Shoe factories keep asking us for a station that sprays water-based glue on soles without a person standing over it. Let's build one: a closed cell with a six-axis robot arm in it and a conveyor belt that brings soles in on one side and out on the other. It has to find each sole on the belt by itself. I expect about 60 a year. It's a mid-priced machine, so cost counts, but a line that stands still costs the customer more.

The arm carries 5 kg and reaches 0.9 m. Customers fit their own guns, with the weight up to 100 mm ahead of an ISO 9409-1-31.5-4-M5 flange. Soles are up to 300 x 110 mm and 40 mm high, lie flat and come at up to 30 m/min. The belt should run 700 to 900 mm above the floor. The gap in the line is 2.2 m along the belt, 1.25 m deep and 2.1 m high. Keep it under 500 kg so a pallet truck can move it. The site gives 230 V single phase at 16 A (3.5 kW at most), 6 bar air on 8 mm tube, and a 125 mm exhaust duct.

The usual 10 litre pressure pot rides in the cell. If it leaks, the glue must not reach the electrics, and spray mustn't settle on the arm's cables. The operator stands in front, watches the work, reads a screen and sometimes needs a keyboard. Nobody may get a hand to the moving arm, also not along the belt; use ISO 13855 for the distances. A factory mechanic should be able to change any drive with ordinary keys.

## Design

**1. Where the arm works, and what that asks of each joint**

The links are 448 mm and √(451² + 42²) = 453 mm, so the wrist reaches 901 mm. The flange lies 82 mm further on. The worst static case is the arm stretched out level with 5 kg, 100 mm ahead of the flange. With estimated link masses, the shoulder then holds (5 × 1.08 + 2 × 0.90 + 4 × 0.80 + 9 × 0.51 + 16 × 0.17) kg m × 9.81 ≈ 174 N m.

| Axis | Static need, N m | Rated / peak, N m | Motor × ratio, before losses |
|---|---|---|---|
| 1 | none from weight | 136 / 400 | 2.39 × 80 = 191 |
| 2 | about 174 | 178 / 450 | 2.39 × 120 = 287 |
| 3 | about 59 | 87 / 200 | 1.27 × 100 = 127 |
| 4 | 5 × 9.81 × 0.182 = 8.9, with the wrist's own weight about 9.5 | 17 / 44 | 0.32 × 1.5 × 50 = 24 |
| 5 | about 9.5 | 15 / 29 | 0.32 × 80 = 26 |
| 6 | 2.5, load 50 mm off axis | 7 / 23 | 0.32 × 50 = 16 |

Axis 2 has almost no margin at full stretch. The gluing is done half folded, but the sum must be repeated with the links' true masses before release. Above 178 N m they must get lighter. The arm stands 520 mm behind the belt's middle, and with the flange 170 mm from the sole the wrist works about 0.52 m from the shoulder.

**2. Arm behind the belt, on its own stand**

Hanging the arm from the roof would free the deck. But it would put 450 N m of peak torque into clamped joints 1.9 m up. So the arm stands on a welded steel column, 150 x 150 x 5. The column is bolted to two floor members and, through a collar, to the deck. Each of these members has a foot near its middle, as it would sag over its 1.24 m. Floor and deck are 0.65 m apart, so they take the moment as a pair of forces of 450 / 0.65 ≈ 690 N. The arm's sideways forces add to this, and are still to be worked out. The belt runs in front, where the operator sees the work through two glazed doors.

**3. A frame that takes a nut anywhere**

A welded frame of 40 x 40 x 3 steel tube weighs about 3.4 kg/m, and every fixing has to be drilled. The slotted 40 mm aluminium profile weighs about 2 kg/m and takes a nut anywhere along its slots. Bars are joined by T-anchors with cone-point screws. Panels are folded 1.5 mm steel, which helps to hold the mass. Each fixed panel has 1 mm of play per side, filled by slotted shims at its screws.

On its bottom rails the frame would leave no way in for a pallet truck, whose forks are usually 85 mm high. So six feet hold it 90 mm up, each an aluminium block with an M12 levelling foot. Four stand under the corners, where post and rail both rest on them. The two under the stand fit between the forks, which come in from the front.

**4. Joints without backlash, opened from the side**

Planetary gears are cheaper, but 3 arc minutes of play is 0.8 mm at 0.9 m. Strain wave units avoid it and bring their own crossed roller bearing. Gear 1 is size 40, because its bearing takes all of axis 2's torque as tilt.

Shoulder and elbow are forks. Gear and motor go in through the left ear as one unit, and a turned plate closes it. Cables use the right ear. At the shoulder that ear also carries a 120 x 150 bearing. At the elbow it has only a seal, so gear 3's bearing carries the joint alone.

**5. Cables inside the arm**

A hose pack outside would collect glue. Instead, a 12 mm power trunk and a 6 mm feedback trunk rise through axis 1; side by side they need 18 mm of a 21 mm bore. They cross axes 2 and 3 in two-turn coils under covers, and pass axis 4 through its hollow gear. Behind the base the two cables drop about 0.15 m to the deck, where spray would settle on them, so a hood covers them there. It leaves the brake release free.

**6. The belt**

The conveyor stands on the side rails, which puts the belt at 90 + 725 + 40 + 36 + 2 = 893 mm, with 90 for the feet. The belt is 172 mm wide, and the wall opening leaves 87 mm above it for a 40 mm sole. A 200 W gear motor hangs below the head drum, outside the wall. At 950°/s the 72 mm drum gives 0.60 m/s, or 36 m/min. Crowned drums and two take-up screws keep the belt tracking. A laser scanner over the belt finds each sole.

**7. Glue on one side, mains on the other**

- The deck is a 2 mm steel pan, sealed to frame and stand. Cables pass it in glands.
- Its slots drain into a spill tray in a walled bay at the rear left, where the pot stands. The tray holds 324 x 394 x 127 mm less the pot's foot, about 11 l, against 10 l in the pot.
- Air and glue end at two self-closing couplings on the deck. A roof fan draws through a 125 mm spigot.

**8. Keeping hands out**

Interlocks lock the glazed doors and the upper rear doors until all stands still. The arm's shoulder turns about 0.2 m inside the rear ones and a hand needs 0.4 m, so a switch without a lock wouldn't do there. Tunnels would have to keep a hand about 850 mm from the arm, so they would stick out past the conveyor's ends and fill nearly the whole 2.2 m gap. Instead, a light grid of 14 mm resolution stands inside each belt opening. At 2 m/s and a stop within 0.2 s, the distance is 400 mm. That leaves the arm 208 mm to each side of the middle. At the ends of the longest sole its elbow swings out to about 190, so such a sole is glued with the belt standing still.

The arm could reach the panes and the roof. The controller's safe zone keeps it off them, not the 5 mm polycarbonate.

**9. Processes for 60 a year**

- **Base, swing, lower arm, elbow housing, forearm:** sand-cast A356, each round one core, then milled. The lower arm from solid would start as a block of about 80 kg. Die-casting tools don't pay at 60.
- **Motor flanges, output plates, sleeves, neck, wrist, drums:** turned 6061, with pilots that centre the joints. Shafts, trunnion, stops and tool flange are steel.
- **Covers and cable hood:** printed PA12. They carry no load and need no mould, and most are curved.
- **Panels, sheet doors, deck:** laser-cut and folded, so they need only holes, straight bends and a few spot and stud welds.
- **Bars and foot blocks:** sawn, and drilled or tapped in jigs where they need holes.

**Bought**

Motors with brakes and encoders, gears, bearings, belts, arm controller, computer, scanner, screens, safety devices, locks, hinges, slides, levelling feet, gear motor and glue pot.

**Order of assembly**

1. Join rails and uprights into ladders; add posts, floor members and feet.
2. Fit floor, lower panels, bay wall, stand and electrical plate.
3. Fit and seal the deck; seal the bay wall's edges; fit the keyboard drawer; slide in controller, computer and pot; hang the lower doors.
4. Build the arm from the base out, on the bench. Lift it in, bolt it down with four M12 and put the hood over its cables.
5. Slide in the conveyor, hang its motor and track the belt.
6. Fit grids, scanner, upper panels, roof and upper doors.
7. Test earthing and stops, set the axes' zeros, then calibrate arm and scanner.

**Service**

Drives 1, 2, 3 and 6 change as gear, flange and motor together. Drive 4 comes off with the neck, and drive 5's motor and gear singly. The sleeves at shoulder and elbow have puller threads, so both joints open with a key. Controller and computer slide out at the sides.

**Check against the brief**

- Reach 0.9 m: met, 901 mm to the wrist.
- Payload 5 kg: to be tested; the shoulder is close to its rating at full stretch.
- ISO flange: met, four M5 on a 31.5 mm circle round a 20 mm pilot.
- Soles and belt speed: open. The sizes fit and the belt makes 36 m/min, but the longest soles stop it, and no sole may pass a grid while another is glued. Can the line leave gaps for both? Finding each sole, and gluing the shorter ones as they move: to be tested. At 30 m/min they cross the arm's 2 × 208 = 416 mm in 0.83 s. One round turns axis 6 by 420°, which at its full 600°/s takes 0.70 s. So the path must be worked out with its accelerations, and the belt slowed if time runs short.
- Belt height: met, 893 mm.
- Size: met, 1,976 mm along the belt, 1,126 deep over buttons and switch handle, 1,992 high over the spigot.
- Mass under 500 kg: about 410 kg estimated, to be weighed.
- Moved by pallet truck: met by size, since the feet leave 90 mm under the bottom rails for the usual 85 mm forks.
- Supply: to be tested. 3,500 W / 230 V = 15.2 A leaves only 0.8 A, and servo drives draw more current than their watts alone suggest. The controller must cap the arm's power so that the cell stays under 16 A, which may slow it; its specification doesn't name such a limit yet. Air and duct connections: met, with a 10 bar coupling for 8 mm tube and a 125 mm spigot.
- Leaking pot: to be tested. The tray holds 11 l, but a jet under pressure could reach the 24 V air valve in the bay, and mains devices stand behind the bay wall. So the valve has a splash-proof housing, IP65. A membrane grommet closes round the two wires that pass the wall, and sealant, which isn't drawn, fills the gaps round its edges. A jet still has to be tried.
- Spray on the arm's cables: met, since they run inside the arm, and under the hood from the base to the deck.
- Operator's view, screen and keyboard: met, by the glazed doors, a 14 inch screen beside them and the drawer.
- Hands kept out: to be tested. The distance rests on the 0.2 s stop. If that takes longer, the arm's zone must shrink. The grids' lowest 45 mm are gated while a sole passes, and a flat hand fits under 45 mm. So the guard controller gates them only while the arm stands still, which costs output. A flat hand beside a sole has to be tried too.
- Drives changed with ordinary keys: to be tested.
- Cost: not costed; parts and assembly have to be priced before release.

The axis 1 stop pin bends in a crash at full speed and is then replaced. Whether it still stops the arm has to be calculated; if not, it must be thicker. Trade-offs I accept: at top speed the arm's motors run above their rated 3,000 rpm, from 48 × 80 = 3,840 on axis 1 to 67.5 × 80 = 5,400 on axis 5; and the feet take up only 5 mm of an uneven floor, since the belt, at 893 mm, may rise just 7 mm more.

I won't release the design until the open sums are done, the tests are passed and we know what gaps the line can leave between soles.

design.py (build123d, millimetres) builds the pieces and their assembly, and ends with product, the parts list, where each made piece names the folder of its shop programs. Its other words: bodies: what moves as one, the first standing still; joins: how the copies of a body hold; joints: a tree, each at 0 in the pose drawn; stops: copies that meet at the end of a range; couples: gears, screws, belts and cables; cables: drawn only; order: each copy with the way it comes from, and how far; show: about six seconds of the product at work; yearly: how many are made in a year; spec: the ratings, loads, sizes and flows of such a product; drives: what moves each axis; tools: tool points with their payload; tolerances: datums, sizes and fits that matter, by piece. Part 1 of 6:

FILE: design.py
"""Enclosed cell for gluing shoe soles: profile cabinet, belt conveyor and a six-axis arm of 5 kg and 0.9 m."""
import math
from bisect import bisect
from collections import defaultdict, namedtuple
from contextlib import contextmanager
from functools import cache
from itertools import accumulate

from build123d import *


# ================================================================ sizes of the cell
WIDTH, DEPTH, HEIGHT, WAIST = 1320, 1060, 1870, 725
BAR, POST = 40, 80  # the frame's profile; the corner posts
SLOT, SLOT_LIP, SLOT_WIDE, SLOT_FLOOR, SLOT_DEPTH, CORE, CORNER_VOID = 8.2, 4, 20, 11, 12.3, 6.8, 5.6  # 8 mm T-slot
ANCHOR_AT, ANCHOR_DRAW, ANCHOR_SEAT, CONE_TIP = 18, 0.4, 2.5, 1.5  # set screw from a bar's end; its seat lies this much nearer the head, and is this deep; the flat on its cone
HALF, CLEAR_X, REAR = WIDTH // 2, WIDTH // 2 - POST, DEPTH - BAR
LOW, HIGH = (BAR, WAIST - BAR), (WAIST, HEIGHT - BAR)  # the lower and the upper openings
RAIL_LEVELS = (BAR / 2, WAIST - BAR / 2, HEIGHT - BAR / 2)
SCREEN_UPRIGHT, BELT_UPRIGHT, SIDE_UPRIGHT, LINTEL = -200, 350, 550, 910
FLOOR_MEMBERS = (260, 560, 880)
LEG, LEG_AT, LEG_GRIP, LEG_SCREWS, LEG_SPINDLE, LEG_FOOT = (120, 60), 565, 8, [(-45, 0), (-10, 0)], 35, 30  # the feet's blocks: length, height; a corner one's middle; under its screws' heads; the levelling foot's place and height
SHEET, BEND, FLANGE, DOOR_DEPTH, DOOR_GAP = 1.5, 1.5, 32, 25, 2
PANEL_PLAY, SHIM = 1, (21, 16)  # on each side of a fixed panel, the roof and the deck; a slotted shim fills it at each screw
EDGE_BREAK = 0.3  # on the cut edges of sheet that a hand meets; it is cut, but not drawn
PANEL_SCREWS = {4: (-495, -165, 165, 495), 3: (-380, 0, 380), 2: (-250, 250)}
MONITOR, MONITOR_AT, TOUCH, TOUCH_AT, BEZEL, BEZEL_LAP = (342, 268), 1293, (188, 136), 992, 3, 16
BUTTONS, BUTTON_LEVEL, BUTTON, BUTTON_HOLE = (-459, -341), 823, 38, 22.3
KEY_NOTCH = (3.2, 24.1)  # IEC 60947-5-1: its width, and over the hole
LEAF_BAR, LEAF_DEPTH, PANE, PANE_LAP, GASKET, LEAF_HINGES, KEY_LEG = 30, 30, 5, 6, 1, (-450, -150, 150, 450), 40
PANE_PULL, PANE_PULL_AT, DOOR_PULL, DOOR_PULL_AT, PULL_RIM = (57, 97), 87, (39, 110), 49, 5  # from the leaf's free edge
DOOR_HINGES, REAR_HINGES = (-226, 226), (-450, 0, 450)
HINGE_LEN, HINGE_AXIS, HINGE_PITCH, HINGE_FRAME, HINGE_DOOR, HINGE_OPEN = 50, 5, 27, 21, 17, 180
LEAF_OPEN, STAY, STAY_FOOT, STAY_SCREWS, STAY_BUFFER = 110, (105, 24, 4, 2), (70, 34, 28), (25, 20), (20, 30)  # the left leaf's swing; its stay: radius, width, thickness, under the leaf's top
SHORT_SWINGS = {"vent door": (31, "Vent door-1", "Hanger plate-1"), "left leaf": (LEAF_OPEN, "Stay buffer-1", "Roof-1")}  # doors that meet something before their hinges close
LOCK, LOCK_WINDOW, LOCK_SCREWS, LOCK_AT, LOCK_CAM, TONGUE_T = (36, 139, 24), (28, 96), 112, 60, (30, 74), 3
LOCK_REACH = BAR + 0.8  # the tongue passes behind the upright with this play
CATCH, CATCH_SCREWS, REAR_CATCHES, STRIKE_AT = (70, 18), 56, (-120, 120), 70
LOWER_CATCH, KEY_LOCK_AT, SHORT_TONGUE = (34, 12), 30, 60  # the lower doors' catches: how far they reach past the upright, and their head; the key lock, from its pull's middle, and its tongue
INTERLOCK, ACTUATOR_T, UNDER_RAIL = (100, 22, 24), 6, 6  # the interlocks of leaves and rear doors: length, height, depth; their coded actuators; how far the rear ones lie under the rail
GRID, GRID_SCREWS, GRID_SUNK, GRID_YOKE, YOKE_SCREWS = (32, 120, 15), (-9, 90), 2.5, 26, 180  # the light grids inside the belt openings; their bracket's bar on the lintel
VENT, VENT_AT, VENT_HOLE, VENT_PITCH = (18, 17), (0, 120), 6, 10  # holes across and up; middles from the door's middle
FAN, FAN_SCREWS = (150, 38), 130
DRAWER, DRAWER_AT, DRAWER_TRAY, DRAWER_TRAVEL, SLIDE, SLIDE_LEVEL, SLIDE_FROM = (444, 96), -300, (400, 290, 44), 180, (250, 35, 12.7), 630, 46
SERVICE_RAILS, SERVICE_RAIL = (1215, 1317), (600, 46, 18)
DECK_T_SHEET, DECK_RIM, DECK_OPENING, GROMMET, SEALANT = 2, 36, 216, 34, 5  # the deck is a pan; the depth of the bead round its rim
DECK_UNDER, DECK_TOP = WAIST - DECK_RIM, WAIST - DECK_RIM + DECK_T_SHEET
Gland = namedtuple("Gland", "thread bore count places")  # count: its cables
DECK_GLANDS = {"Panel gland": Gland(32, 6.2, 7, [(-585, 385), (-585, 430)]), "Belt gland": Gland(32, 6.2, 4, [(585, 345)]), "Power gland": Gland(20, 13.2, 1, [(-34, 995)]), "Feedback gland": Gland(20, 9.2, 1, [(14, 995)])}
GLAND_CIRCLE, ROOF_LAP, ROOF_LAP_SCREWS = 15, (1150, 30), (-520, -200, 200, 520)  # of the cables in a gland; the roof's rear edge lies on the rail: length, width
DRAWER_BOX, PLATE_HANGER, PLATE_HANGER_SCREWS, HANGER_FLANGE = (13, 292, 98), (50, 140), (560, 585), 26  # from the front, depth, height; the electrical plate's hangers
FLOOR_T, STAND_FOOT, STAND_TUBE, STAND_TOP = 1.5, (340, 380, 12), (150, 5), (214, 19.6)  # the top is ground from plate of 20
COLLAR, COLLAR_T, COLLAR_SCREWS = 300, 8, 260  # it ties the stand to the deck
BAY_X, BAY_Y, BAY_FOOT, BAY_GAP = -200, 540, 30, 6  # the walls round the glue pot, their foot, and their gap to the frame
BAY_RAIL, BAY_RAIL_AT, BAY_GROMMET_AT, SPILL_TRAY = 140, (700, 520), (600, 620), (330, 400, 130, 3)
EXHAUST_AT, DUCT = (-420, 600), (125, 30)  # fan under the roof, and the spigot for the duct
ISOLATOR, ISOLATOR_HANDLE = (66, 80, 70), (65, 8, 26)  # case; the handle's plate, its thickness, and the knob's height
PLATE_BOARD, PLATE_BOARD_AT, DIN_LEVELS, DIN_LEN, DIN_GAP = (500, 560, 70), 300, (480, 290), 460, 5  # electrical plate
STUD_LEN, STUD_FOOT, STUD_COLLAR, STUD_LEVEL, STUD_INSET, LUG_T = 12, 14, 2, 560, 60, 1  # earth studs in the lower doors and panels
EARTH_WASHER = (20, 2)  # it bridges the slot under the frame's earth lug
SCANNER_LEVEL, SCANNER_AT, SCANNER_BRACKET, BRACKET_T = 1250, -440, (230, 90, 36), 4

CONVEYOR_END, CONVEYOR_Y, CONVEYOR_GAP, CONVEYOR_RAIL = 988, 200, 180, (20, 80)
CONVEYOR_Z = WAIST + CONVEYOR_RAIL[1] / 2
HEAD_BLOCK, TAIL_PLATE, HEAD_AT, TAIL_AT, PORTS, SHAFT_EYE = 90, 10, 942, -938, 33.5, 14
DRUM, DRUM_LEN, DRUM_BORE, CROWN, BELT_T, BELT_W = 72, 176, 25, (0.4, 30), 2, 172
DRUM_BEARING, BRACES, BRACE, BED = (15, 32, 9), (-780, -260, 260, 780), (15, 60), (1780, 176, 3)  # bearing 6002
JOURNAL_PRESS = 0.09  # on the diameter: the journals' plugs in the head drum
ROLLERS, ROLLER, ROLLER_LIFT, ROLLER_SPINDLE = (-560, 560), 25, 5, (8, 6)  # they carry the return run this far over the drums' underside; spindle, and across its flats
CRADLE, CRADLE_SCREWS = (100, 3, 33, 66), 60  # length, thickness, front and rear height
DRIVE_AT, HANGER_PLATE, GEARMOTOR = (856, 686), (78, 110, 5), (60, 50, 75, 70, 50, 14)  # side, gearbox, motor, screw circle, pilot, shaft
HANGER_NOSE = (14, 16, -18)  # stops the vent door short of the belt guard: length, width, level
GUARD_ROOM, GUARD_WALL, GUARD_DEPTH, GUARD_SCREWS = 4.5, 2, 28, (54, 12)  # over the pulleys' teeth; its screws, from the motor's axis and to each side
DRIVE_TEETH, DRIVE_PITCH, DRIVE_WIDTH, DRIVE_BACK = (36, 48), 5, 15, 2  # HTD 5M

# ================================================================ sizes of the arm
ARM_AT = (-10, 720, 715)  # middle of the foot, on the stand
SWING_POSE = 2
SHOULDER_HEIGHT, LOWER_ARM, ELBOW_RISE, FOREARM, WRIST = 399, 448, 42, 451, 82
WALL, COVER_WALL, SEAM = 6, 2.5, 0.5  # castings, covers, and the gap at a cover's square end
DRAFT = math.tan(math.radians(1.5))
PILOT_PLAY, LOOSE_PILOT = 0.04, 0.12  # off the diameter of a spigot in a bored and in a milled seat
BEARING_PRESS, SHAFT_PRESS, LIP_PRESS, LEAD_IN = 0.02, 0.01, 0.8, 0.5  # on the diameter: outer rings in their seats, inner rings on theirs, rubber on what it seals

# Outer bodies, as rows: along the link, from and to across it, from and to along the pull, fullness, parting.
BASE_ROWS = [(-10, -98, 98, -98, 98, 2, 0), (65, -99, 99, -99, 99, 2, 0), (150, -103, 103, -103, 103, 2, 0), (220, -106, 106, -106, 106, 2, 0), (250, -106, 106, -106, 106, 2, 0)]
BOX_ROWS = [(40, 42, 225, -74, 74, 5, 0), (130, 44, 224, -74, 74, 5, 0), (212, 50, 218, -71, 71, 5, 0)]  # the connector box, lofted backward from the column
SWING_ROWS = [(-170, -106, 106, -106, 106, 2, 0), (-142, -106, 106, -105, 106, 2, 0), (-113, -109, 109, -93, 103, 2.5, 0), (-85, -116, 116, -87, 96, 3.4, 0),
              (-60, -122, 122, -88, 93, 4.6, 0), (-30, -127, 127, -92, 94, 7, 0), (1, -129, 129, -95, 95, 10, 0), (96, -129, 129, -95, 95, 10, 0)]
SWING_ENDS = dict(end=(94, "y"))
LOWER_ROWS = [(-95, -50, 50, -95, 95, 9, 0), (2, -50, 50, -95, 95, 9, 0), (40, -50, 50, -86, 89, 8, 0), (70, -50, 50, -63, 81, 7, 0), (88, -50, 50, -35, 77, 5, 0),
              (106, -50, 50, -16, 75, 4, 0), (160, -50, 50, -15, 74, 4, 0), (200, -51, 51, -23, 72, 4, 0), (216, -56, 56, -27, 71, 4, 0), (236, -76, 76, -32, 70, 4, 0),
              (256, -105, 105, -37, 70, 4.5, 0), (276, -123, 123, -42, 70, 5, 0), (305, -128, 128, -51, 72, 6, 0), (345, -128, 128, -64, 75, 7, 0),
              (400, -128, 128, -77, 79, 7, 0), (446, -128, 128, -82, 82, 7, 0), (530, -128, 128, -82, 82, 7, 0)]
LOWER_ENDS = dict(start=(95, "y"), end=(82, "y"))
ELBOW_ROWS = [(-92, -96, 92, -71, 71, 5.5, 0), (2, -96, 92, -71, 71, 5.5, 0), (42, -83, 96, -71, 71, 5, 0), (75, -49, 99, -70, 70, 3.6, 0), (120, -27, 102, -66, 66, 2.3, 0),
              (160, -22, 104, -62, 62, 2.1, 0), (177, -22, 104, -62, 62, 2.1, 0)]
ELBOW_ENDS = dict(start=(92, "z"))
FOREARM_ROWS = [(-228, -59, 59, -59, 59, 2, 0), (-212, -59, 59, -59, 59, 2, 0), (-190, -63, 63, -58, 58, 2.3, 0), (-160, -72, 72, -55, 55, 3, 0), (-125, -78, 78, -53, 53, 4, 0),
                (-60, -78, 78, -50, 50, 4.4, 0), (-1, -78, 78, -48, 48, 4.4, 0), (47, -78, 78, -48, 48, 4.4, 0)]
FOREARM_ENDS = dict(end=(47, "y"))

# Strain wave units, about the middle of the output face, with the body toward -z
Gear = namedtuple("Gear", "size flange nose nose_len flange_t circle count screw spigot boss out_circle out_count out_screw out_depth bore shaft")
GEAR_1 = Gear(40, 160, 127, 30, 16, 144, 12, 6, 112, 100, 55, 8, 8, 14, 26, 40)  # hollow; sized for its bearing, which takes all of axis 2's torque as tilt
GEAR_2 = Gear(32, 138, 113, 28, 14, 125, 12, 6, 96, 80, 55, 8, 8, 14, 0, 19)
GEAR_3 = Gear(25, 107, 86, 22, 12, 96, 10, 5, 74, 63, 42, 8, 6, 11, 0, 14)
GEAR_4 = Gear(17, 80, 62, 32, 12, 71, 8, 4, 52, 46, 36, 8, 4, 9, 17, 25)  # hollow, with its own input shaft
GEAR_5 = Gear(17, 76, 60, 17, 8, 68, 6, 3, 0, 38, 26, 6, 4, 7, 0, 8)  # flat, with its own input shaft
GEAR_6 = Gear(14, 73, 56, 18, 10, 65, 6, 4, 46, 40, 30, 4, 4, 9, 0, 8)
GEAR_BOSS, GEAR_SPIGOT = 4, 4  # how far the output stands out in front, and the spigot behind
WAVE_HUB, WAVE_WEB, HOLLOW_CAM = 5, 3, 16  # a wave generator's hub behind the gear, its web on the shaft's end, and the front of the hollow one

# Servo motors, about the middle of the flange face, with the shaft toward +z; socket_turn: where the sockets lie, from +x; end_screw: the thread in the shaft's end
Motor = namedtuple("Motor", "side circle screw pilot shaft shaft_len stator brake encoder rotor bore socket socket_at socket_turn end_screw")
MOTOR_1 = Motor(80, 90, 5, 70, 40, 47, 78, 32, 22, 54, 28, (10, 24, 22), 30, 0, 0)  # hollow
MOTOR_2 = Motor(80, 90, 5, 70, 19, 35, 78, 32, 22, 48, 0, (10, 24, 54), 56, 90, 6)  # its sockets look back, under the right swing cover
MOTOR_3 = Motor(60, 70, 4, 50, 14, 30, 74, 30, 21, 34, 0, (10, 22, 22), 70, 90, 5)  # its sockets lie behind the elbow cover
MOTOR_W = Motor(40, 46, 4, 30, 8, 20, 50, 27, 18, 21, 0, (6.5, 13, 22), 46, 0, 3)  # axes 4, 5 and 6
MOTOR_FLANGE_T, MOTOR_PILOT_T, SHAFT_FLAT = 6, 2.5, 0.5

# A drive: gear and motor on a turned flange. rim: the flange between gear and link; hub, hub_len: its spigot in the link
Drive = namedtuple("Drive", "gear motor rim hub hub_len")
DRIVE_1, DRIVE_2 = Drive(GEAR_1, MOTOR_1, 8, 124, 14), Drive(GEAR_2, MOTOR_2, 12, 112, 14)
DRIVE_3, DRIVE_6 = Drive(GEAR_3, MOTOR_3, 7, 86, 12), Drive(GEAR_6, MOTOR_W, 6, 56, 10)

# A fork. slot: half its gap; floor: where the gap ends; face: where covers and output plate seat; cover: where the covers begin;
# bore, plate, circle, count, screw: the left ear's bore and the output plate on it; sleeve: the cable sleeve on the right
Fork = namedtuple("Fork", "axis slot floor face cover bore plate circle count screw sleeve cover_screws")
SHOULDER = Fork(0, 52, -100, 100, -96, 140, 166, 154, 12, 5, 120, [(x, z) for x in (-54.5, 54.5) for z in (-54.5, 54.5)])
ELBOW = Fork(LOWER_ARM, 73, LOWER_ARM - 109, 104, 292, 110, 132, 121, 12, 4, 100, [(x, s * z) for x, z in ((306, 33), (390, 58)) for s in (-1, 1)])
HAND = Fork(0, 41.5, -87, 54, -168, 60, 0, 0, 0, 0, 0, [(x, s * z) for x, z in ((-157, 26), (-60, 31)) for s in (-1, 1)])
EAR_WALL, FACE_WALL, PLATE_T, PLATE_SPIGOT, PLATE_RECESS = 8, 10, 9, 4, 3
# The right ear carries a bearing 6824 at the shoulder and a shaft seal at the elbow. ring, width: their size; floor: the shoulder that they stop on, and its bore;
# way_in: the bore in the outer wall; boss: round the seat; setting: radius of the setting holes; sleeve_bore, sleeve_from, sleeve_len: the sleeve and where it stops in the inner link;
# count, screw_len, sunk: the M3 screws through its wall, and how deep their heads lie
Seat = namedtuple("Seat", "ring width floor bore way_in boss setting sleeve_bore sleeve_from sleeve_len count screw_len sunk")
SHOULDER_SEAT, ELBOW_SEAL = Seat(150, 16, 55.5, 143, 154, 162, 84, 106, 45, 28, 12, 35, 0), Seat(115, 8, 75.5, 110, 126, 124, 70, 83, 66, 17.5, 4, 20, 3.5)
SLEEVE_LEDGE, PULLER_THREAD = 11, 8  # how far the threads go through the ledge under a sleeve; depth of the two M3 that draw it out
GLUE_PLAY, SEAT_LEAD, SWING_COVER_SCREWS = 0.08, 1, 119  # the play of a glued ring; a seat's lead-in; the right cover's screws
# At the arm's zero a pin passes through reamed holes in both links of axes 2 to 5. Axis 1 is set on its stop, and axis 6 by the flange's pin hole.
SETTING_PIN, SETTING_3, SETTING_4, SETTING_5 = 6, (8, 65), (4, 6, 6), (3, 29, 5)  # axis 3: spot face, its level; axis 4: pin, from the neck's end, depth; axis 5: pin, radius, depth
COVER_BOSS, COVER_SEAT = 11, 5  # screw bosses in the covers

BASE_TOP, BASE_DECK, DECK_T, BOX_BACK = 238, 192, 14, 200
FOOT, FOOT_T, FOOT_CORNER, FOOT_BOLTS, FOOT_DOWELS = 210, 20, 8, 176, [(-60, 94), (60, -94)]  # ahead and across
DOWEL_SLOT = (2, 12)  # the second dowel only stops the turn: its play toward the first, and the slot's depth
BOX_HOLE, BOX_MIDDLE, BOX_SCREWS, BOX_PLATE = 96, 130, (112, 96), (140, 116, 3)
BASE_SOCKETS = [(130, -24, 32), (130, 24, 20), (158, 6, 16)]  # power, feedback and brake release: height, across, thread
STOP_RADIUS, STOP_SEAT, LUG_HEIGHT, LUG_SEAT = 118, 222, 252, 103
STOP_PIN, LUG, STOP_BOSS, STOP_PRESS = (18, 36, 28), (16, 21, 20), 36, 0.04  # diameter, length outside, depth of the reamed seat; the bosses round the seats
SWING_BOTTOM, SWING_PILOT, SWING_PLATE, SWING_CIRCLE, SWING_SCREWS, SWING_ACCESS = 240, 142, 180, 162, 12, 74
CABLE_TUBE, TUBE_MOUTH, TUBE_SEAL, TUBE_BUSH = (25, 1.5, 211), 21, (32, 4), (30, 36, 4)  # diameter, wall, length; the rounded bore at each end; its seal in the motor's shaft; its bush: seat, collar, length of each
HUB_WALLS = (-31, 37, 80)  # inner faces of the hub's two side walls, and how far up they reach
CROTCH_SLOPES, SCOOP = (0.62, 0.42), (144, 32)  # the elbow fork's floor, front and back; the scoop's diameter and its angle to the arm
ELBOW_FRONT, ELBOW_BACK, ELBOW_BACK_HOLE, ELBOW_BACK_SCREWS, ELBOW_SIDES = 165, -62, 90, (88, 84), (50, -58)
HATCH, HATCH_SEAT, HATCH_WALL, HATCH_HOLE, HATCH_SCREWS, HATCH_GRIP = (78, 144), 88, 8, 52, 35, 3  # on top of the housing, over belt 4 and its plugs
CHIN_GUARD, CHIN_RIBS = (20, -58, -90, 2.5), (7, 12, 4, 1)  # from this far ahead, between these heights, and its thickness; the grooves between its ribs: number, pitch, width, depth
HATCH_WIDTHS, CHIN_TRIM = (101, 86, 80), (12, 51)  # the hatch at its back, middle and front; half axes of the cut along the guard's lower rim: both end on a blunt edge
# The zero marks. Axis 1: a pin's height on the swing, and its seat. Axis 4: a keel under the forearm: its tip, length and width. Axis 5: a tab on the right ear: reach, width, level, thickness.
ZERO_PIN, ZERO_KEEL, ZERO_TAB = (-122, 107), (63, 50, 28), (48, 20, -28, 6)
NECK, NECK_END, NECK_FLOOR, NECK_WALL, NECK_PILOT, NECK_CIRCLE, NECK_ANGLES = (123, 119), 234, 16, 4, 84, 100, (-30, 30, 90, 150, 210)
MOTOR_NOTCH = (44, 55.5, 7, 30)  # the way in for motor 4 under the neck's bore: width, drop, corner radius, length
FOREARM_BACK, FOREARM_PILOT, FOREARM_PLATE, FOREARM_CIRCLE, FOREARM_SCREWS, FOREARM_ACCESS = 235, 68, 100, 86, 8, 46
BELT_PITCH, BELT_WIDTH, BELT_BACK, BELT_LEVEL = 3, 6, 1.3, 14  # HTD 3M; its middle, from the motor's face
TEETH_MOTOR, TEETH_4, TEETH_5, CENTRES_4, CENTRES_5 = 24, 36, 24, 34, 124.5
MOTOR_4_FACE, MOTOR_PLATE_T, SPACER_4, POSTS_4, SLOT_TRAVEL = 137, 4, (9, 20), (24, -8), 3  # a key reaches the posts' screws over motor 3, from the elbow cover
WINDOW_5, PLATE_5, PLATE_5_SCREWS, PULLEY_RELIEF = 60, (42, 82), 35, (34, 1)
WRIST_BODY, WRIST_FLATS, WRIST_FROM, WRIST_TO, WRIST_CAP, WRIST_SCREWS = 92, 80, -30, 36, -75, 41.5
WRIST_BEARING, TRUNNION = (35, 47, 7), (26, 64, 54, 4)  # bearing 6807; the trunnion's bore, flange, screw circle and thickness
NOSE = (55, 71)  # the ring round the flange, and where it ends
TOOL_FLANGE, TOOL_T, TOOL_CIRCLE, TOOL_PILOT, TOOL_PIN = 40, 12, 31.5, (20, 6), 5  # ISO 9409-1-31.5-4-M5
TOOL_SPIGOT, FINE_PLAY, FLOAT = (16, 3), 0.02, 0.4  # centres the flange in gear 6; the play of a sliding fit, and of a piece that a bearing centres
TOOL_PIN_SEAT = 7  # how deep the diamond pin sits in gear 6
BOARD, BOARD_AT, BOARD_HOLES, BOARD_SPACER, BATTERY = (56, 76, 1.6), 349, (48, 68), (6, 4), (15, 50)
BATTERY_AT, BATTERY_AXIS, CLIP = 306, 9, (1.2, 20, 0.5)  # the clip's wall, length and barb
BOARD_PLUGS = [(23, 5.5), (23, -18), (-22, 8)]  # from the base, to the wrist, and the battery's


# ================================================================ lofted bodies
def loft_section(x, y0, y1, z0, z1, n, mid, slope):
    """The outline across X at x: y0 to y1 wide at height mid, z0 to z1 high. n: 2 an ellipse, 6 nearly square. Both halves lean in from mid by slope, the draft."""
    y, half, edges = (y0 + y1) / 2, (y1 - y0) / 2, []
    for high in (z1 - mid, z0 - mid):
        lean = min(slope * abs(high), 0.6 * half)
        turns = [k * math.pi / 400 for k in range(401)]
        rise = [abs(math.sin(t)) ** (2 / n) if 0 < k < 400 else 0 for k, t in enumerate(turns)]
        fine = [(y + (half - lean * r) * math.copysign(abs(math.cos(t)) ** (2 / n), math.cos(t)), mid + high * r) for t, r in zip(turns, rise)]
        run = [0, *accumulate(math.dist(a, b) for a, b in zip(fine, fine[1:]))]
        spots = [(bisect(run, s := run[-1] * k / 12) - 1, s) for k in range(1, 12)]
        points = [fine[0], *([a + (b - a) * (s - run[i]) / (run[i + 1] - run[i]) for a, b in zip(fine[i], fine[i + 1])] for i, s in spots), fine[-1]]
        ways = [Vector(0, -lean, way * high).normalized() * (run[-1] / 12) for way in (1, -1)]
        edges.append(Edge.make_spline([Vector(x, *p) for p in points], ways, parameters=list(range(13)), scale=False))
    return Wire(edges)


def barrel_rows(row, depth, about):
    """Rows that close an end over depth, as a barrel about "y" or "z"."""
    x, y0, y1, z0, z1, n, mid = row
    y, out = (y0 + y1) / 2, []
    for f in (0.12, 0.2, 0.3, 0.4, 0.5, 0.6, 0.7, 0.8, 0.87, 0.93, 0.97, 0.99, 1):
        rim = (1 - (1 - f * f) ** (n / 2)) ** (1 / n)
        fy, fz = (rim, f) if about == "y" else (f, rim)
        out.append((x + depth * (1 - math.sqrt(1 - f * f)), y + (y0 - y) * fy, y + (y1 - y) * fy, mid + (z0 - mid) * fz, mid + (z1 - mid) * fz, n, mid))
    return out


def even_rows(rows):
    """Rows at even steps, on curves that pass through the given ones and never overshoot them."""
    steps = [math.hypot(b[0] - a[0], max(abs(v - u) for u, v in zip(a[1:5], b[1:5]))) for a, b in zip(rows, rows[1:])]
    rates = [[(v - u) / h for u, v in zip(a, b)] for a, b, h in zip(rows, rows[1:], steps)]
    slopes = [rates[0], *([2 * p * q / (p + q) if p * q > 0 else 0 for p, q in zip(a, b)] for a, b in zip(rates, rates[1:])), rates[-1]]
    out, count = [], min(max(round(sum(steps) / 15), 12), 48)
    for i in range(count):
        s, k = i * sum(steps) / (count - 1), 0
        while k < len(steps) - 1 and s > steps[k]:
            s, k = s - steps[k], k + 1
        t, h = s / steps[k], steps[k]
        out.append([(1 + 2 * t) * (1 - t) ** 2 * a + t * (1 - t) ** 2 * h * p + t * t * (3 - 2 * t) * b + t * t * (t - 1) * h * q for a, b, p, q in zip(rows[k], rows[k + 1], slopes[k], slopes[k + 1])])
    return out


def body(rows, wall=0, start=None, end=None):
    """A smooth solid along X through the rows; with a wall, the room inside it. start, end: (radius, "y" or "z") closes that end as a barrel."""
    def slope(k, i):
        a, b = rows[max(k - 1, 0)], rows[min(k + 1, len(rows) - 1)]
        return (b[i] - a[i]) / (b[0] - a[0])

    laid = [(r[0], *(r[i] + wall * math.hypot(1, slope(k, i)) * (1 if i % 2 else -1) for i in range(1, 5)), *r[5:]) for k, r in enumerate(rows)]
    for way, how in ((1, start), (-1, end)):
        first, *rest = laid[::way]
        first = (first[0] + way * (wall if how else -bool(wall)), *first[1:])
        laid = ((barrel_rows(first, way * (how[0] - wall), how[1]) if how else [first]) + rest)[::way]
    laid = even_rows(laid)
    near = [(laid[max(k - 1, 0)], laid[min(k + 1, len(laid) - 1)]) for k in range(len(laid))]
    steep = [min(math.hypot(1, max(abs(b[1] - a[1]), abs(b[2] - a[2])) / (b[0] - a[0])), 4) for a, b in near]
    return Solid.make_loft([loft_section(*r, DRAFT * s) for r, s in zip(laid, steep)])


def wedge(x0, x1, y0, y1, taper=DRAFT, front=None, back=None, reach=140):
    """A block along the pull that grows by taper to both sides of the parting. front and back: the slope of its x0 face below and above it."""
    def outline(z, fall):
        grow = taper * abs(z)
        low = x0 - (grow if fall is None else fall * abs(z))
        return Wire.make_polygon([(low, y0 - grow, z), (x1 + grow, y0 - grow, z), (x1 + grow, y1 + grow, z), (low, y1 + grow, z)])

    return Solid.make_loft([outline(-reach, front), outline(0, None), outline(reach, back)], ruled=True)


def block(x0, x1, y0, y1, z0=-200, z1=200):
    """A block between the given faces."""
    (x0, x1), (y0, y1), (z0, z1) = sorted((x0, x1)), sorted((y0, y1)), sorted((z0, z1))
    return Solid.make_box(x1 - x0, y1 - y0, z1 - z0, Plane((x0, y0, z0)))


def rod(diameter, start, end):
    """A round bar from one point to another."""
    along = Vector(end) - Vector(start)
    return Solid.make_cylinder(diameter / 2, along.length, Plane(start, z_dir=along))


# ================================================================ features and standard parts
PITCH = {3: 0.5, 4: 0.7, 5: 0.8, 6: 1, 8: 1.25, 10: 1.5, 12: 1.75}
CLEAR = {3: 3.4, 4: 4.5, 5: 5.5, 6: 6.6, 8: 9, 10: 11, 12: 13.5}
HEAD = {3: 5.5, 4: 7, 5: 8.5, 6: 10, 8: 13, 10: 16, 12: 18}
COUNTERBORE = {3: 6.5, 4: 8, 5: 10, 6: 11, 8: 15, 10: 18, 12: 20}
KEY = {3: 2.5, 4: 3, 5: 4, 6: 5, 8: 6, 10: 8, 12: 10}
DRILL_POINT = 0.5 / math.tan(math.radians(70))  # height of a 140 degree point, in diameters
CUT, KEEP = Mode.SUBTRACT, Mode.INTERSECT
QUARTER = Rot(0, 0, 90)
BOTTOM, TOP = (Align.CENTER, Align.CENTER, Align.MIN), (Align.CENTER, Align.CENTER, Align.MAX)


def pose(origin, z=(0, 0, 1), x=None):
    """A place with its z and x axes along the given directions."""
    return Location(Plane(origin, x_dir=x or ((0, 1, 0) if abs(z[0]) > 0.9 else (1, 0, 0)), z_dir=z))


def ring(diameter, count, first=0):
    """Points evenly spaced on a circle."""
    return on_circle(diameter, [first + 360 * k / count for k in range(count)])


def on_circle(diameter, angles):
    return [(diameter / 2 * math.cos(math.radians(a)), diameter / 2 * math.sin(math.radians(a))) for a in angles]


def corners(width, height):
    return [(a * width / 2, b * height / 2) for a in (-1, 1) for b in (-1, 1)]


def square(x, y, width, height=None):
    """The outline of a rectangle about (x, y)."""
    return [(x + a * width / 2, y + b * (height or width) / 2) for a, b in ((-1, -1), (1, -1), (1, 1), (-1, 1))]


def chamfered(points):
    """The corner points of an outline; a third number breaks that corner by so much."""
    out = []
    for before, (*here, size), after in zip(points[-1:] + points, [(*p, 0)[:3] for p in points], points[1:] + points[:1]):
        for other in (before[:2], after[:2]) if size else (None,):
            out.append(tuple(h + (o - h) * size / math.dist(here, other) for h, o in zip(here, other)) if other else tuple(here))
    return out


def half_section(points):
    """The face that is revolved about z, from (diameter, z) corners."""
    return Face(Wire.make_polygon([(r, 0, z) for r, z in chamfered([(p[0] / 2, *p[1:]) for p in points])]))


def flat_face(points):
    """A face in the XY plane; a third number rounds that corner."""
    face = Face(Wire.make_polygon([p[:2] for p in points]))
    for radius in {p[2] for p in points if len(p) > 2 and p[2]}:
        wanted = [p[:2] for p in points if p[2:] == (radius,)]
        face = face.fillet_2d(radius, [v for v in face.vertices() if any(math.dist((v.X, v.Y), p) < 1e-6 for p in wanted)])
    return face if face.normal_at().Z > 0 else -face


def round_tool(points):
    return Solid.revolve(half_section(points), 360, Axis.Z)


def hole(diameter, depth, above=0):
    """A flat-ended hole from z = 0 down."""
    return round_tool([(0, above), (diameter, above), (diameter, -depth), (0, -depth)])


def drilled(diameter, depth):
    """A blind hole that ends in the drill's point."""
    return round_tool([(0, 0), (diameter, 0), (diameter, -depth), (0, -depth - diameter * DRILL_POINT)])


def tapped(size, depth):
    """A blind thread: the tap drill goes three pitches deeper."""
    core, floor = size - PITCH[size], -depth - 3 * PITCH[size]
    return round_tool([(0, 0), (size, 0), (size, -depth), (core, -depth), (core, floor), (0, floor - core * DRILL_POINT)])


def seated(diameter, depth, lead=LEAD_IN):
    """A bore from z = 0 down, with a lead-in."""
    return round_tool([(0, 0), (diameter + 2 * lead, 0), (diameter, -lead), (diameter, -depth), (0, -depth)])


def counterbored(size, grip, above=40):
    """A clearance hole from the head's seat at z = 0 down, with room for the head above it."""
    return round_tool([(0, above), (COUNTERBORE[size], above), (COUNTERBORE[size], 0), (CLEAR[size], 0), (CLEAR[size], -grip), (0, -grip)])


def countersunk(size, grip):
    """For an ISO 10642 head that lies flush with z = 0."""
    top = 2.24 * size
    return round_tool([(0, 0), (top, 0), (CLEAR[size], (CLEAR[size] - top) / 2), (CLEAR[size], -grip), (0, -grip)])


def pattern(tool, spots=((0, 0),), at=Location()):
    """Copies of a cutter at the spots of a plane."""
    return [tool.moved(at * Pos(*spot)) for spot in spots]


def female(size, spots, z0, z1, pitch=None):
    """Tapped holes along z in a bought part."""
    return [{"male": False, "d": size, "pitch": pitch or PITCH[size], "from": [*s, z0], "to": [*s, z1]} for s in spots]


def male(size, spots, z0, z1, pitch=None):
    return [dict(t, male=True) for t in female(size, spots, z0, z1, pitch)]


@cache
def make_screw(standard, size, length):
    """Cap, button, countersunk and set screws, about the face that bears on the work."""
    tip = [(0, -length), (size - 1.2 * PITCH[size], -length), (size, 0.6 * PITCH[size] - length)]
    if standard == "ISO4027":
        tip = [(0, -length), (CONE_TIP, -length), (size, (size - CONE_TIP) / 2 - length)]
    head = {"ISO4762": [(size, 0), (HEAD[size], 0), (HEAD[size], 0.9 * size), (HEAD[size] - 0.2 * size, size), (0, size)],
            "ISO7380": [(size, 0), (1.9 * size, 0), (1.9 * size, 0.1 * size), (1.5 * size, 0.36 * size), (0.8 * size, 0.55 * size), (0, 0.55 * size)],
            "ISO10642": [(size, -0.62 * size), (2.24 * size, 0), (0, 0)]}.get(standard, [(size, 0), (0, 0)])
    key = KEY[size] if standard == "ISO4762" else size / 2 if standard in ("ISO4026", "ISO4027") else 0.6 * size
    with BuildPart() as screw:
        revolve(half_section(tip + head), Axis.Z)
        with BuildSketch(Plane.XY.offset(head[-1][1])):
            RegularPolygon(key / 2, 6, major_radius=False)
        extrude(amount=-0.42 * size, mode=CUT)
    return screw.part


@cache
def hex_ring(bore, across, height):
    with BuildPart() as nut:
        with BuildSketch():
            RegularPolygon(across / 2, 6, major_radius=False)
            Circle(bore / 2, mode=CUT)
        extrude(amount=height)
    return nut.part


def make_nut(size):
    return hex_ring(size, *{4: (7, 3.2), 5: (8, 4.7), 6: (10, 5.2)}[size])


@cache
def turned(*profile):
    """A plain round piece."""
    with BuildPart() as piece:
        revolve(half_section(list(profile)), Axis.Z)
    return piece.part


def plain_ring(bore, outside, width, edge=0):
    return turned((bore, 0, edge), (outside, 0, edge), (outside, width, edge), (bore, width, edge))


def make_dowel(diameter, length):
    return turned((0, 0), (diameter, 0, 0.4), (diameter, length, 0.4), (0, length))


def make_diamond_pin(diameter, length, shank, land):
    """Its head is a sliding fit, and bears only on two lands, so that it stops a turn and gives way along x."""
    with BuildPart() as pin:
        add(turned((0, 0), (diameter, 0, 0.4), (diameter, shank), (diameter - FINE_PLAY, shank), (diameter - FINE_PLAY, length, 0.4), (0, length)))
        for s in (-1, 1):
            extrude(Pos(0, 0, shank) * flat_face([(s * x, y) for x, y in ((land / 2, diameter / 2), (0.4 * diameter, 0), (land / 2, -diameter / 2), (diameter, -diameter / 2), (diameter, diameter / 2))]), length, dir=(0, 0, 1), mode=CUT)
    return pin.part


def make_bearing_ring(bore, outside, width, outer):
    split, rib, gap = (bore + outside) / 2, (outside - bore) / 5, 0.04 if outer else 0
    track = [(split + gap, width), (split + gap, 0.7 * width + gap), (split + rib + gap, 0.7 * width + gap), (split + rib + gap, 0.3 * width - gap), (split + gap, 0.3 * width - gap), (split + gap, 0)]
    seat = outside if outer else bore
    return turned((seat, 0, 0.3), (seat, width, 0.3), *track)


def make_shaft_seal(bore, outside, width):
    """A radial lip seal with its open side toward +z."""
    return turned((outside + 0.3, 0, LEAD_IN), (outside + 0.3, width), (outside - 4, width), (outside - 4, 2), (bore + 5, 2), (bore + 4, 5.5), (bore - LIP_PRESS, 5), (bore + 1.5, 0))


def pitch_diameter(teeth, pitch):
    return teeth * pitch / math.pi


def pulley_diameter(teeth, pitch):
    return round(pitch_diameter(teeth, pitch) - 0.24 * pitch, 2)


Pulley = namedtuple("Pulley", "teeth pitch width bore flanged screw screw_len")
PULLEYS = {"Motor pulley": Pulley(TEETH_MOTOR, BELT_PITCH, BELT_WIDTH + 3, MOTOR_W.shaft, True, 3, 4), "Pulley 4": Pulley(TEETH_4, BELT_PITCH, BELT_WIDTH + 2, GEAR_4.shaft, False, 3, 4),
           "Pulley 5": Pulley(TEETH_5, BELT_PITCH, BELT_WIDTH + 2, GEAR_5.shaft, False, 3, 4), "Belt motor pulley": Pulley(DRIVE_TEETH[0], DRIVE_PITCH, DRIVE_WIDTH + 3, GEARMOTOR[5], True, 5, 16),
           "Drum pulley": Pulley(DRIVE_TEETH[1], DRIVE_PITCH, DRIVE_WIDTH + 3, SHAFT_EYE, False, 5, 16)}


def pulley_thread(p):
    """From the shaft's flat out to the teeth."""
    return (flat_at(p.bore), 0, p.width / 2), (pulley_diameter(p.teeth, p.pitch) / 2, 0, p.width / 2)


@cache
def make_pulley(p):
    """An HTD pulley with a flat in its bore and a set screw over the flat, from z = 0 up."""
    outside = pulley_diameter(p.teeth, p.pitch)
    with BuildPart() as pulley:
        with BuildSketch():
            Circle(outside / 2)
            with PolarLocations(outside / 2 - 0.1 * p.pitch, p.teeth):
                Circle(0.3 * p.pitch, mode=CUT)
        extrude(amount=p.width)
        for z in (0, p.width - 1) if p.flanged else ():
            with Locations((0, 0, z)):
                Cylinder(outside / 2 + 1.5, 1, align=BOTTOM)
        extrude(flatted(p.bore), p.width, mode=CUT)
        add(rod(p.screw, (0, 0, p.width / 2), (outside, 0, p.width / 2)), mode=CUT)
    return pulley.part


def flat_at(diameter):
    return diameter / 2 - SHAFT_FLAT * (1 + (diameter > 12))


def flatted(diameter):
    """The section of a shaft with a flat on +x."""
    with BuildSketch() as section:
        Circle(diameter / 2)
        with Locations((flat_at(diameter) + diameter / 2, 0)):
            Rectangle(diameter, diameter, mode=CUT)
    return section.sketch


def loop_face(a, b, centres):
    """Two circles of these radii with their tangents, the second one along +x."""
    c = (a - b) / centres
    s = math.sqrt(1 - c * c)
    p, q = (a * c, a * s), (centres + b * c, b * s)
    return Face(Wire([Edge.make_line(q, p), Edge.make_three_point_arc(p, (-a, 0), (p[0], -p[1])), Edge.make_line((p[0], -p[1]), (q[0], -q[1])), Edge.make_three_point_arc((q[0], -q[1]), (centres + b, 0), q)]))


@cache
def make_belt(first, second, centres, thickness, width):
    """An endless belt on two wheels of these diameters."""
    with BuildPart() as belt:
        extrude(loop_face(first / 2 + thickness, second / 2 + thickness, centres), width, dir=(0, 0, 1))
        extrude(loop_face(first / 2, second / 2, centres), width, dir=(0, 0, 1), mode=CUT)
    return belt.part


def make_timing_belt(first, second, pitch, centres, thickness, width):
    """Its back, on the tips of two pulleys with these teeth; its own teeth are left out"""
    return make_belt(pulley_diameter(first, pitch), pulley_diameter(second, pitch), centres, thickness, width)


# ================================================================ gear units and motors (bought)
INPUT_ENDS = {GEAR_4: MOTOR_4_FACE + MOTOR_PLATE_T + 6 - (FOREARM_BACK - 10), GEAR_5: -37}  # where the input shafts end, from the output face


def gear_levels(g):
    """The back of the flange, the back of the output, and the diameters of flexspline and bearing."""
    return -g.nose_len - g.flange_t, -g.out_depth - 3, round(2.54 * g.size), g.nose - 7


def gear_screw_spots(g):
    return ring(g.circle, g.count, 0 if g is GEAR_5 else 180 / g.count)


def output_spots(g):
    return ring(g.out_circle, g.out_count)[g is GEAR_6:]  # on axis 6 a dowel takes the first place


@cache
def make_gear_housing(g):
    """The circular spline with the case of the output bearing."""
    back, floor, cup, bearing = gear_levels(g)
    rear = [(g.spigot, back), (g.spigot, back - GEAR_SPIGOT, LEAD_IN), (cup + 0.1, back - GEAR_SPIGOT)] if g.spigot else [(cup + 0.1, back)]
    with BuildPart() as housing:
        if g in INPUT_ENDS:  # the cover that carries the input shaft's bearing
            revolve(half_section([(g.shaft + 0.06, back), (cup + 1, back), (cup + 1, back + 0.8), (cup - 3, back + 0.8), (cup - 3, back + 0.95), (g.shaft + 0.06, back + 0.95)]), Axis.Z)
        revolve(half_section([(bearing, -GEAR_BOSS), (g.nose - LOOSE_PILOT, -GEAR_BOSS, LEAD_IN), (g.nose - LOOSE_PILOT, -g.nose_len), (g.flange, -g.nose_len), (g.flange, back), *rear,
                              (cup + 0.1, floor - 3), (bearing - 2, floor - 3), (bearing - 2, floor), (bearing, floor)]), Axis.Z)
        add(pattern(hole(CLEAR[g.screw], g.flange_t), gear_screw_spots(g), Pos(0, 0, -g.nose_len)), mode=CUT)
    return housing.part


def make_gear_bearing(g):
    """The crossed roller bearing."""
    _, floor, _, bearing = gear_levels(g)
    return turned((g.boss + 0.04, floor), (bearing, floor), (bearing, -GEAR_BOSS - 2), (g.boss + 0.04, -GEAR_BOSS - 2), (g.boss + 0.04, -GEAR_BOSS - 3), (g.boss + 4.04, -GEAR_BOSS - 3), (g.boss + 4.04, floor + 1), (g.boss + 0.04, floor + 1))


def make_gear_seal(g):
    seat = gear_levels(g)[3] + 0.3
    return turned((g.boss - LIP_PRESS, -GEAR_BOSS), (seat, -GEAR_BOSS), (seat, -GEAR_BOSS - 2), (g.boss + 2, -GEAR_BOSS - 2))


@cache
def make_gear_output(g):
    """The output flange with the flexspline's cup; on axis 4 also the tube that guards the cables."""
    back, floor, cup, _ = gear_levels(g)
    inside = [(g.bore + 1.6, floor - 1), (g.bore + 1.6, INPUT_ENDS[g] - 1), (g.bore, INPUT_ENDS[g] - 1)] if g is GEAR_4 else [(g.bore, floor - 1)]
    with BuildPart() as output:
        revolve(half_section([(g.bore, 0), (g.boss, 0, LEAD_IN), (g.boss, -GEAR_BOSS - 3.04), (g.boss + 4, -GEAR_BOSS - 3.04), (g.boss + 4, floor + 1.04), (g.boss, floor + 1.04), (g.boss, floor - 0.2),
                              (cup, floor - 0.2), (cup, back + 1), (cup - 1.6, back + 1), (cup - 1.6, floor - 1), *inside]), Axis.Z)
        add(pattern(hole(g.out_screw, g.out_depth), output_spots(g)), mode=CUT)
        if g is GEAR_6:
            add(pattern(hole(TOOL_PIN, TOOL_PIN_SEAT), [(TOOL_CIRCLE / 2, 0)]) + [seated(TOOL_SPIGOT[0], TOOL_SPIGOT[1] + 1)], mode=CUT)
    return output.part


def shaft_end(d):
    """Where the motor's shaft ends, from the gear's output face."""
    return gear_levels(d.gear)[0] - d.rim - d.hub_len + d.motor.shaft_len


@cache
def make_wave_generator(g, d=None):
    """The cam with its thin bearing: with an input shaft of its own, or on the motor of a drive, where a screw draws its web onto the shaft's end, or a nut holds it on a hollow shaft."""
    back, floor, cup, _ = gear_levels(g)
    front = {GEAR_1: back + HOLLOW_CAM, GEAR_5: floor - 3}.get(g, max(back + 12, floor - 9))
    with BuildPart() as wave:
        with Locations((0, 0, back + 1)):
            Cylinder(cup / 2 - 0.83, min(front, floor - 2) - back - 1, align=BOTTOM)
        if not d:
            extrude(Pos(0, 0, INPUT_ENDS[g]) * flatted(g.shaft), back + 1 - INPUT_ENDS[g])
            add([rod(g.shaft, (0, 0, back - 1), (0, 0, back + 1)), rod(g.shaft + 5, (0, 0, back - 1.5), (0, 0, back - 0.05))])
            if g.bore:
                Cylinder(g.bore / 2 + 1.5, 200, mode=CUT)
        else:
            end, screw = shaft_end(d), d.motor.end_screw
            add(rod(g.shaft + 10, (0, 0, back - WAVE_HUB), (0, 0, end + WAVE_WEB if screw else front)))
            extrude(Pos(0, 0, back - WAVE_HUB) * flatted(g.shaft + PILOT_PLAY), end - back + WAVE_HUB, mode=CUT)
            if screw:
                add(pattern(counterbored(screw, WAVE_WEB), at=Pos(0, 0, end + WAVE_WEB)) + [rod(2 * screw + 1, (0, 0, end + WAVE_WEB), (0, 0, 0))], mode=CUT)
    return wave.part


def motor_spots(m):
    return ring(m.circle, 2 if m is MOTOR_W else 4, 45)


def motor_section(m, relieved=True):
    """Square with clipped corners; behind the flange the corners are grooved for the screws."""
    with BuildSketch() as section:
        Rectangle(m.side, m.side)
        Circle(0.645 * m.side + 0.7, mode=KEEP)
        if relieved:
            with PolarLocations(m.circle / 2 + 5, 4, 45):
                SlotOverall(HEAD[m.screw] + 11.5, HEAD[m.screw] + 1.5, mode=CUT)
    return section.sketch


@cache
def make_motor_stator(m):
    """Flange, laminated stator and socket block."""
    high, wide, long = m.socket
    with BuildPart() as stator:
        extrude(motor_section(m, False), -MOTOR_FLANGE_T)
        extrude(motor_section(m), -m.stator)
        Cylinder(m.pilot / 2 - PILOT_PLAY / 2, MOTOR_PILOT_T, align=BOTTOM)
        add(Rot(0, 0, m.socket_turn) * block(m.side / 2, m.side / 2 + high, -wide / 2, wide / 2, -m.socket_at, -m.socket_at - long))
        add(round_tool([(0, 5), (m.shaft + 0.06, 5), (m.shaft + 0.06, -10), (m.rotor + 1, -10), (m.rotor + 1, 6 - m.stator), (m.shaft + 0.06, 6 - m.stator), (m.shaft + 0.06, -m.stator), (0, -m.stator)]), mode=CUT)
        add(pattern(hole(CLEAR[m.screw], MOTOR_FLANGE_T), motor_spots(m)), mode=CUT)
    return stator.part


@cache
def make_motor_rotor(m):
    """Shaft with a flat, magnet core and brake disc. The flat's end stops the wave generator on the hollow shaft, and the pulley on the small one."""
    disc, end = -m.stator - m.brake / 3, 6 - m.stator - m.brake - m.encoder
    flat = DRIVE_1.rim + DRIVE_1.hub_len - WAVE_HUB if m.bore else BELT_LEVEL - PULLEYS["Motor pulley"].width / 2 if m is MOTOR_W else 4
    with BuildPart() as rotor:
        revolve(half_section([(0, flat), (m.shaft, flat), (m.shaft, -10.1), (m.rotor, -10.1), (m.rotor, 6.1 - m.stator), (m.shaft, 6.1 - m.stator), (m.shaft, disc + 2), (m.rotor, disc + 2),
                              (m.rotor, disc - 2), (m.shaft, disc - 2), (m.shaft, end), (0, end)]), Axis.Z)
        extrude(Pos(0, 0, flat) * flatted(m.shaft), m.shaft_len - flat)
        if m.bore:
            Cylinder(m.bore / 2, 400, mode=CUT)
        add(pattern(seated(*TUBE_SEAL) if m.bore else hole(m.end_screw, 2.5 * m.end_screw), at=Pos(0, 0, m.shaft_len)), mode=CUT)
    return rotor.part


@cache
def make_motor_brake(m):
    disc = -m.stator - m.brake / 3
    with BuildPart() as brake:
        extrude(Pos(0, 0, -m.stator) * motor_section(m), -m.brake)
        Cylinder(m.shaft / 2 + 0.5, 400, mode=CUT)
        with Locations((0, 0, disc)):
            Cylinder(m.rotor / 2 + 1, 4.4, mode=CUT)
    return brake.part


def make_motor_encoder(m):
    top, end, bore = -m.stator - m.brake, -m.stator - m.brake - m.encoder, m.shaft + 1
    inside = [(TUBE_BUSH[0] * bool(m.bore), end), (TUBE_BUSH[0] * bool(m.bore), end + 4), (bore, end + 4)]
    return turned((bore, top), (0.8 * m.side, top), (0.8 * m.side, end, 3), *inside)


# ================================================================ the arm's links
# Each casting lies along X with its parting at Z = 0. In the three forks Y is the joint's axis, and the gear is on -Y.
def side_of(sign, y, x=0):
    """A plane across a fork's axis at Y = sign * y, looking outward."""
    return pose((x, sign * y, 0), (0, sign, 0), (1, 0, 0))


def across(sign, spots):
    """Spots given as (X, Z), in the plane of side_of."""
    return [(x, -sign * z) for x, z in spots]


def drive_depth(d):
    """From the output face to the drive's seat in its link."""
    return d.gear.nose_len + d.gear.flange_t + d.rim


def output_face(fork):
    return fork.face - PLATE_SPIGOT + PLATE_RECESS


def plate_spots(fork):
    return ring(fork.circle, fork.count, 0 if fork is SHOULDER else 15)


def cover_room(fork, sign, inset=0):
    return block(fork.cover + inset, fork.axis + 150, sign * fork.face, sign * 200)


def behind_faces(fork):
    """What the core leaves out so that walls stand behind the covers."""
    return [wedge(fork.cover - WALL, fork.axis + 150, *sorted((s * (fork.face - FACE_WALL), s * 200)), DRAFT) for s in (-1, 1)]

def cover_spots(fork, sign):
    return across(sign, corners(SWING_COVER_SCREWS, SWING_COVER_SCREWS) if fork is SHOULDER and sign > 0 else fork.cover_screws)


def seat_boss(fork, seat):
    """What the core leaves out so that the right ear's inner wall holds the whole ring."""
    with BuildPart() as boss:
        add(rod(seat.boss, (fork.axis, fork.slot, 0), (fork.axis, fork.face, 0)))
        add(wedge(fork.axis - 100, fork.axis + 100, 0, seat.floor + seat.width + 2), mode=KEEP)
    return boss.part


def ring_seat(seat):
    """The bearing is glued in, and the seal pressed."""
    return seat.ring + GLUE_PLAY * (seat is SHOULDER_SEAT)


def ear_cuts(fork, seat):
    """Cover seats, the ears' bores with their lead-ins, the setting hole, and the threads for output plate and covers."""
    top, right = seat.floor + seat.width, side_of(1, 0, fork.axis)
    cuts = [cover_room(fork, s) for s in (-1, 1)] + pattern(seated(fork.bore, fork.face), at=side_of(-1, fork.face, fork.axis))
    cuts += pattern(round_tool([(0, 0), (seat.bore, 0), (seat.bore, seat.floor), (ring_seat(seat), seat.floor), (ring_seat(seat), top - SEAT_LEAD), (ring_seat(seat) + 2 * SEAT_LEAD, top), (seat.way_in, top), (seat.way_in, 200), (0, 200)]), at=right)
    threads = pattern(hole(fork.screw, FACE_WALL + 5.5), plate_spots(fork), side_of(-1, fork.face, fork.axis)) + pattern(hole(SETTING_PIN, -fork.slot + 2, fork.face), [(seat.setting, 0)], right)
    for sign in (1,) if fork is SHOULDER else (-1, 1):
        threads += pattern(tapped(4, FACE_WALL + 3), cover_spots(fork, sign), side_of(sign, fork.face))
    return cuts, threads


def sleeve_spots(fork, seat):
    return ring((fork.sleeve + seat.sleeve_bore) / 2, seat.count, 180 / seat.count)


def sleeve_seat(fork, seat, at):
    """In the inner link, about z, from the joint's middle: a bore with a ledge that the sleeve is screwed to."""
    ledge, bore = seat.sleeve_bore, fork.sleeve + LOOSE_PILOT
    steps = round_tool([(0, seat.sleeve_from - 20), (ledge, seat.sleeve_from - 20), (ledge, seat.sleeve_from), (bore, seat.sleeve_from), (bore, fork.slot + 8), (0, fork.slot + 8)])
    return pattern(steps, at=at), pattern(hole(3, SLEEVE_LEDGE), sleeve_spots(fork, seat), at * Pos(0, 0, seat.sleeve_from))


def fork_cover(rows, ends, fork, sign, lift=0):
    """The cap that a fork's outer body leaves beyond one seat, hollow, with four screw bosses; lift: they stand on the output plate."""
    spots, seat = cover_spots(fork, sign), side_of(sign, fork.face + lift)
    with BuildPart() as hollow:
        add(cover_inside(tuple(rows), **ends))
        add(block(fork.cover + SEAM + COVER_WALL, fork.axis + 150, sign * (fork.face - 5), sign * 200), mode=KEEP)
        add(pattern(hole(COVER_BOSS, 0 if lift else 10, 60), spots, seat), mode=CUT)
    with BuildPart() as cover:
        add(skin(tuple(rows), **ends))
        add(cover_room(fork, sign, SEAM), mode=KEEP)
        add(hollow.part, mode=CUT)
        add(pattern(counterbored(4, COVER_SEAT + 0.5), spots, seat * Pos(0, 0, COVER_SEAT)), mode=CUT)
    return cover.part


@cache
def skin(rows, **ends):
    return body(rows, **ends)


@cache
def cover_inside(rows, **ends):
    return body(rows, COVER_WALL, **ends)


# ---------------------------------------------------------------- base: X up, Y back
BOX_PLANE = pose((0, 0, 0), (0, 0, -1), (0, 1, 0))
BASE_UP, BASE_DOWN, BASE_REAR = pose((0, 0, 0), (1, 0, 0), (0, 1, 0)), pose((0, 0, 0), (-1, 0, 0), (0, 1, 0)), pose((BOX_MIDDLE, BOX_BACK, 0), (0, 1, 0), (1, 0, 0))
SLOT_AT = pose((*FOOT_DOWELS[1], 0), x=(*FOOT_DOWELS[1], 0))


@cache
def base_outside():
    """Column, connector box and square foot."""
    half, lean = FOOT / 2, DRAFT * FOOT / 2
    levels = [(-half, half - FOOT_CORNER, lean), (FOOT_CORNER - half, half - lean, lean), (0, half, 0), (half - FOOT_CORNER, half - lean, lean), (half, half - FOOT_CORNER, lean)]
    with BuildPart() as outside:
        add(Solid.make_loft([Wire.make_polygon([(-12, -w, z), (FOOT_T - d, -w, z), (FOOT_T - d, w, z), (-12, w, z)]) for z, w, d in levels], ruled=True))
        add(body(BASE_ROWS))
        add(BOX_PLANE * body(BOX_ROWS))
    return outside.part


@cache
def base_room():
    with BuildPart() as box:
        add(BOX_PLANE * body([(x, low, high - WALL, *rest) for x, low, high, *rest in BOX_ROWS], WALL))
        add(wedge(-20, 300, BOX_BACK - FACE_WALL, 300), mode=CUT)
    with BuildPart() as room:
        add(body(BASE_ROWS, WALL + 1))
        add(box.part)
        add(wedge(BASE_DECK - DECK_T, BASE_DECK - 2, -150, 110), mode=CUT)
        add(Solid.make_cone(STOP_BOSS / 2 - 2, STOP_BOSS / 2, 40, Plane((BASE_DECK - 6, STOP_RADIUS, 0), z_dir=(1, 0, 0))), mode=CUT)
    return room.part


@cache
def make_base():
    with BuildPart() as base:
        add(base_outside())
        add(block(0, BASE_TOP, -200, BOX_BACK), mode=KEEP)
        add(base_room(), mode=CUT)
        add([*pattern(seated(DRIVE_1.hub, 26), at=BASE_UP * Pos(0, 0, BASE_DECK - 4)), rod(BOX_HOLE, (BOX_MIDDLE, BOX_BACK - 20, 0), (BOX_MIDDLE, BOX_BACK, 0))], mode=CUT)
        add(rod(GEAR_1.flange + 4, (BASE_DECK - 4, 0, 0), (BASE_TOP, 0, 0)), mode=CUT)
        add(pattern(hole(GEAR_1.screw, DECK_T + 6), gear_screw_spots(GEAR_1), BASE_UP * Pos(0, 0, BASE_DECK - 4)), mode=CUT)
        add(pattern(counterbored(12, FOOT_T, 10), corners(FOOT_BOLTS, FOOT_BOLTS), BASE_UP * Pos(0, 0, FOOT_T - 4)), mode=CUT)
        add(pattern(hole(8, FOOT_T + 1), FOOT_DOWELS, BASE_DOWN), mode=CUT)
        with BuildSketch(Plane(BASE_DOWN * SLOT_AT)):
            SlotCenterToCenter(DOWEL_SLOT[0], 8)
        extrude(amount=-DOWEL_SLOT[1], mode=CUT)
        add(pattern(hole(5, FACE_WALL + 4), corners(*BOX_SCREWS), BASE_REAR), mode=CUT)
        add(pattern(hole(STOP_PIN[0] + 2, 0, 10), at=BASE_UP * Pos(STOP_RADIUS, 0, STOP_SEAT)) + pattern(drilled(STOP_PIN[0], STOP_PIN[2]), at=BASE_UP * Pos(STOP_RADIUS, 0, STOP_SEAT)), mode=CUT)
    return base.part


# ---------------------------------------------------------------- swing: X up from axis 2, Z back
SWING_FOOT = SWING_BOTTOM - SHOULDER_HEIGHT
SWING_DOWN, SWING_LUG = pose((SWING_FOOT, 0, 0), (-1, 0, 0), (0, 1, 0)), pose((LUG_HEIGHT - SHOULDER_HEIGHT, 0, -LUG_SEAT), (0, 0, -1))
SWING_MARK = side_of(1, ZERO_PIN[1], ZERO_PIN[0])


@cache
def swing_outside():
    with BuildPart() as outside:
        add(skin(tuple(SWING_ROWS), **SWING_ENDS))
        add(wedge(SHOULDER.floor, 200, -SHOULDER.slot, SHOULDER.slot), mode=CUT)
    return outside.part


@cache
def swing_room():
    with BuildPart() as room:
        add(body(SWING_ROWS, WALL, **SWING_ENDS))
        add(wedge(SHOULDER.floor - WALL, 200, -SHOULDER.slot - EAR_WALL, SHOULDER.slot + EAR_WALL), mode=CUT)
        add(behind_faces(SHOULDER), mode=CUT)
        add(wedge(-250, SWING_FOOT + DECK_T, -200, 200), mode=CUT)
        add(seat_boss(SHOULDER, SHOULDER_SEAT), mode=CUT)
        add(Solid.make_cone(STOP_BOSS / 2 - 1, STOP_BOSS / 2 - 3, LUG[2] + 7, Plane((LUG_HEIGHT - SHOULDER_HEIGHT, 0, -LUG_SEAT))), mode=CUT)
    return room.part


@cache
def make_swing():
    cuts, threads = ear_cuts(SHOULDER, SHOULDER_SEAT)
    with BuildPart() as swing:
        add(swing_outside())
        add(block(-250, SWING_FOOT, -200, 200), mode=CUT)
        add(swing_room(), mode=CUT)
        for cut in cuts:
            add(cut, mode=CUT)
        add([*pattern(seated(SWING_PILOT, DECK_T + 4), at=SWING_DOWN), rod(SWING_ACCESS, (SHOULDER.floor - 12, 0, 0), (SHOULDER.floor + 2, 0, 0))], mode=CUT)
        add(threads + pattern(hole(6, DECK_T + 4), ring(SWING_CIRCLE, SWING_SCREWS, 15), SWING_DOWN), mode=CUT)
        add(pattern(hole(LUG[0] + 2, 0, 10), at=SWING_LUG) + pattern(drilled(LUG[0], LUG[2]), at=SWING_LUG), mode=CUT)
        add(pattern(hole(8, 0, 10), at=SWING_MARK) + pattern(hole(5, WALL + 2), at=SWING_MARK), mode=CUT)
    return swing.part


@cache
def make_swing_cover_left():
    return fork_cover(SWING_ROWS, SWING_ENDS, SHOULDER, -1, PLATE_T)


@cache
def make_swing_cover_right():
    return fork_cover(SWING_ROWS, SWING_ENDS, SHOULDER, 1)


# ---------------------------------------------------------------- lower arm: X up from axis 2, Z back
HUB_SEAT = output_face(SHOULDER) - drive_depth(DRIVE_2)
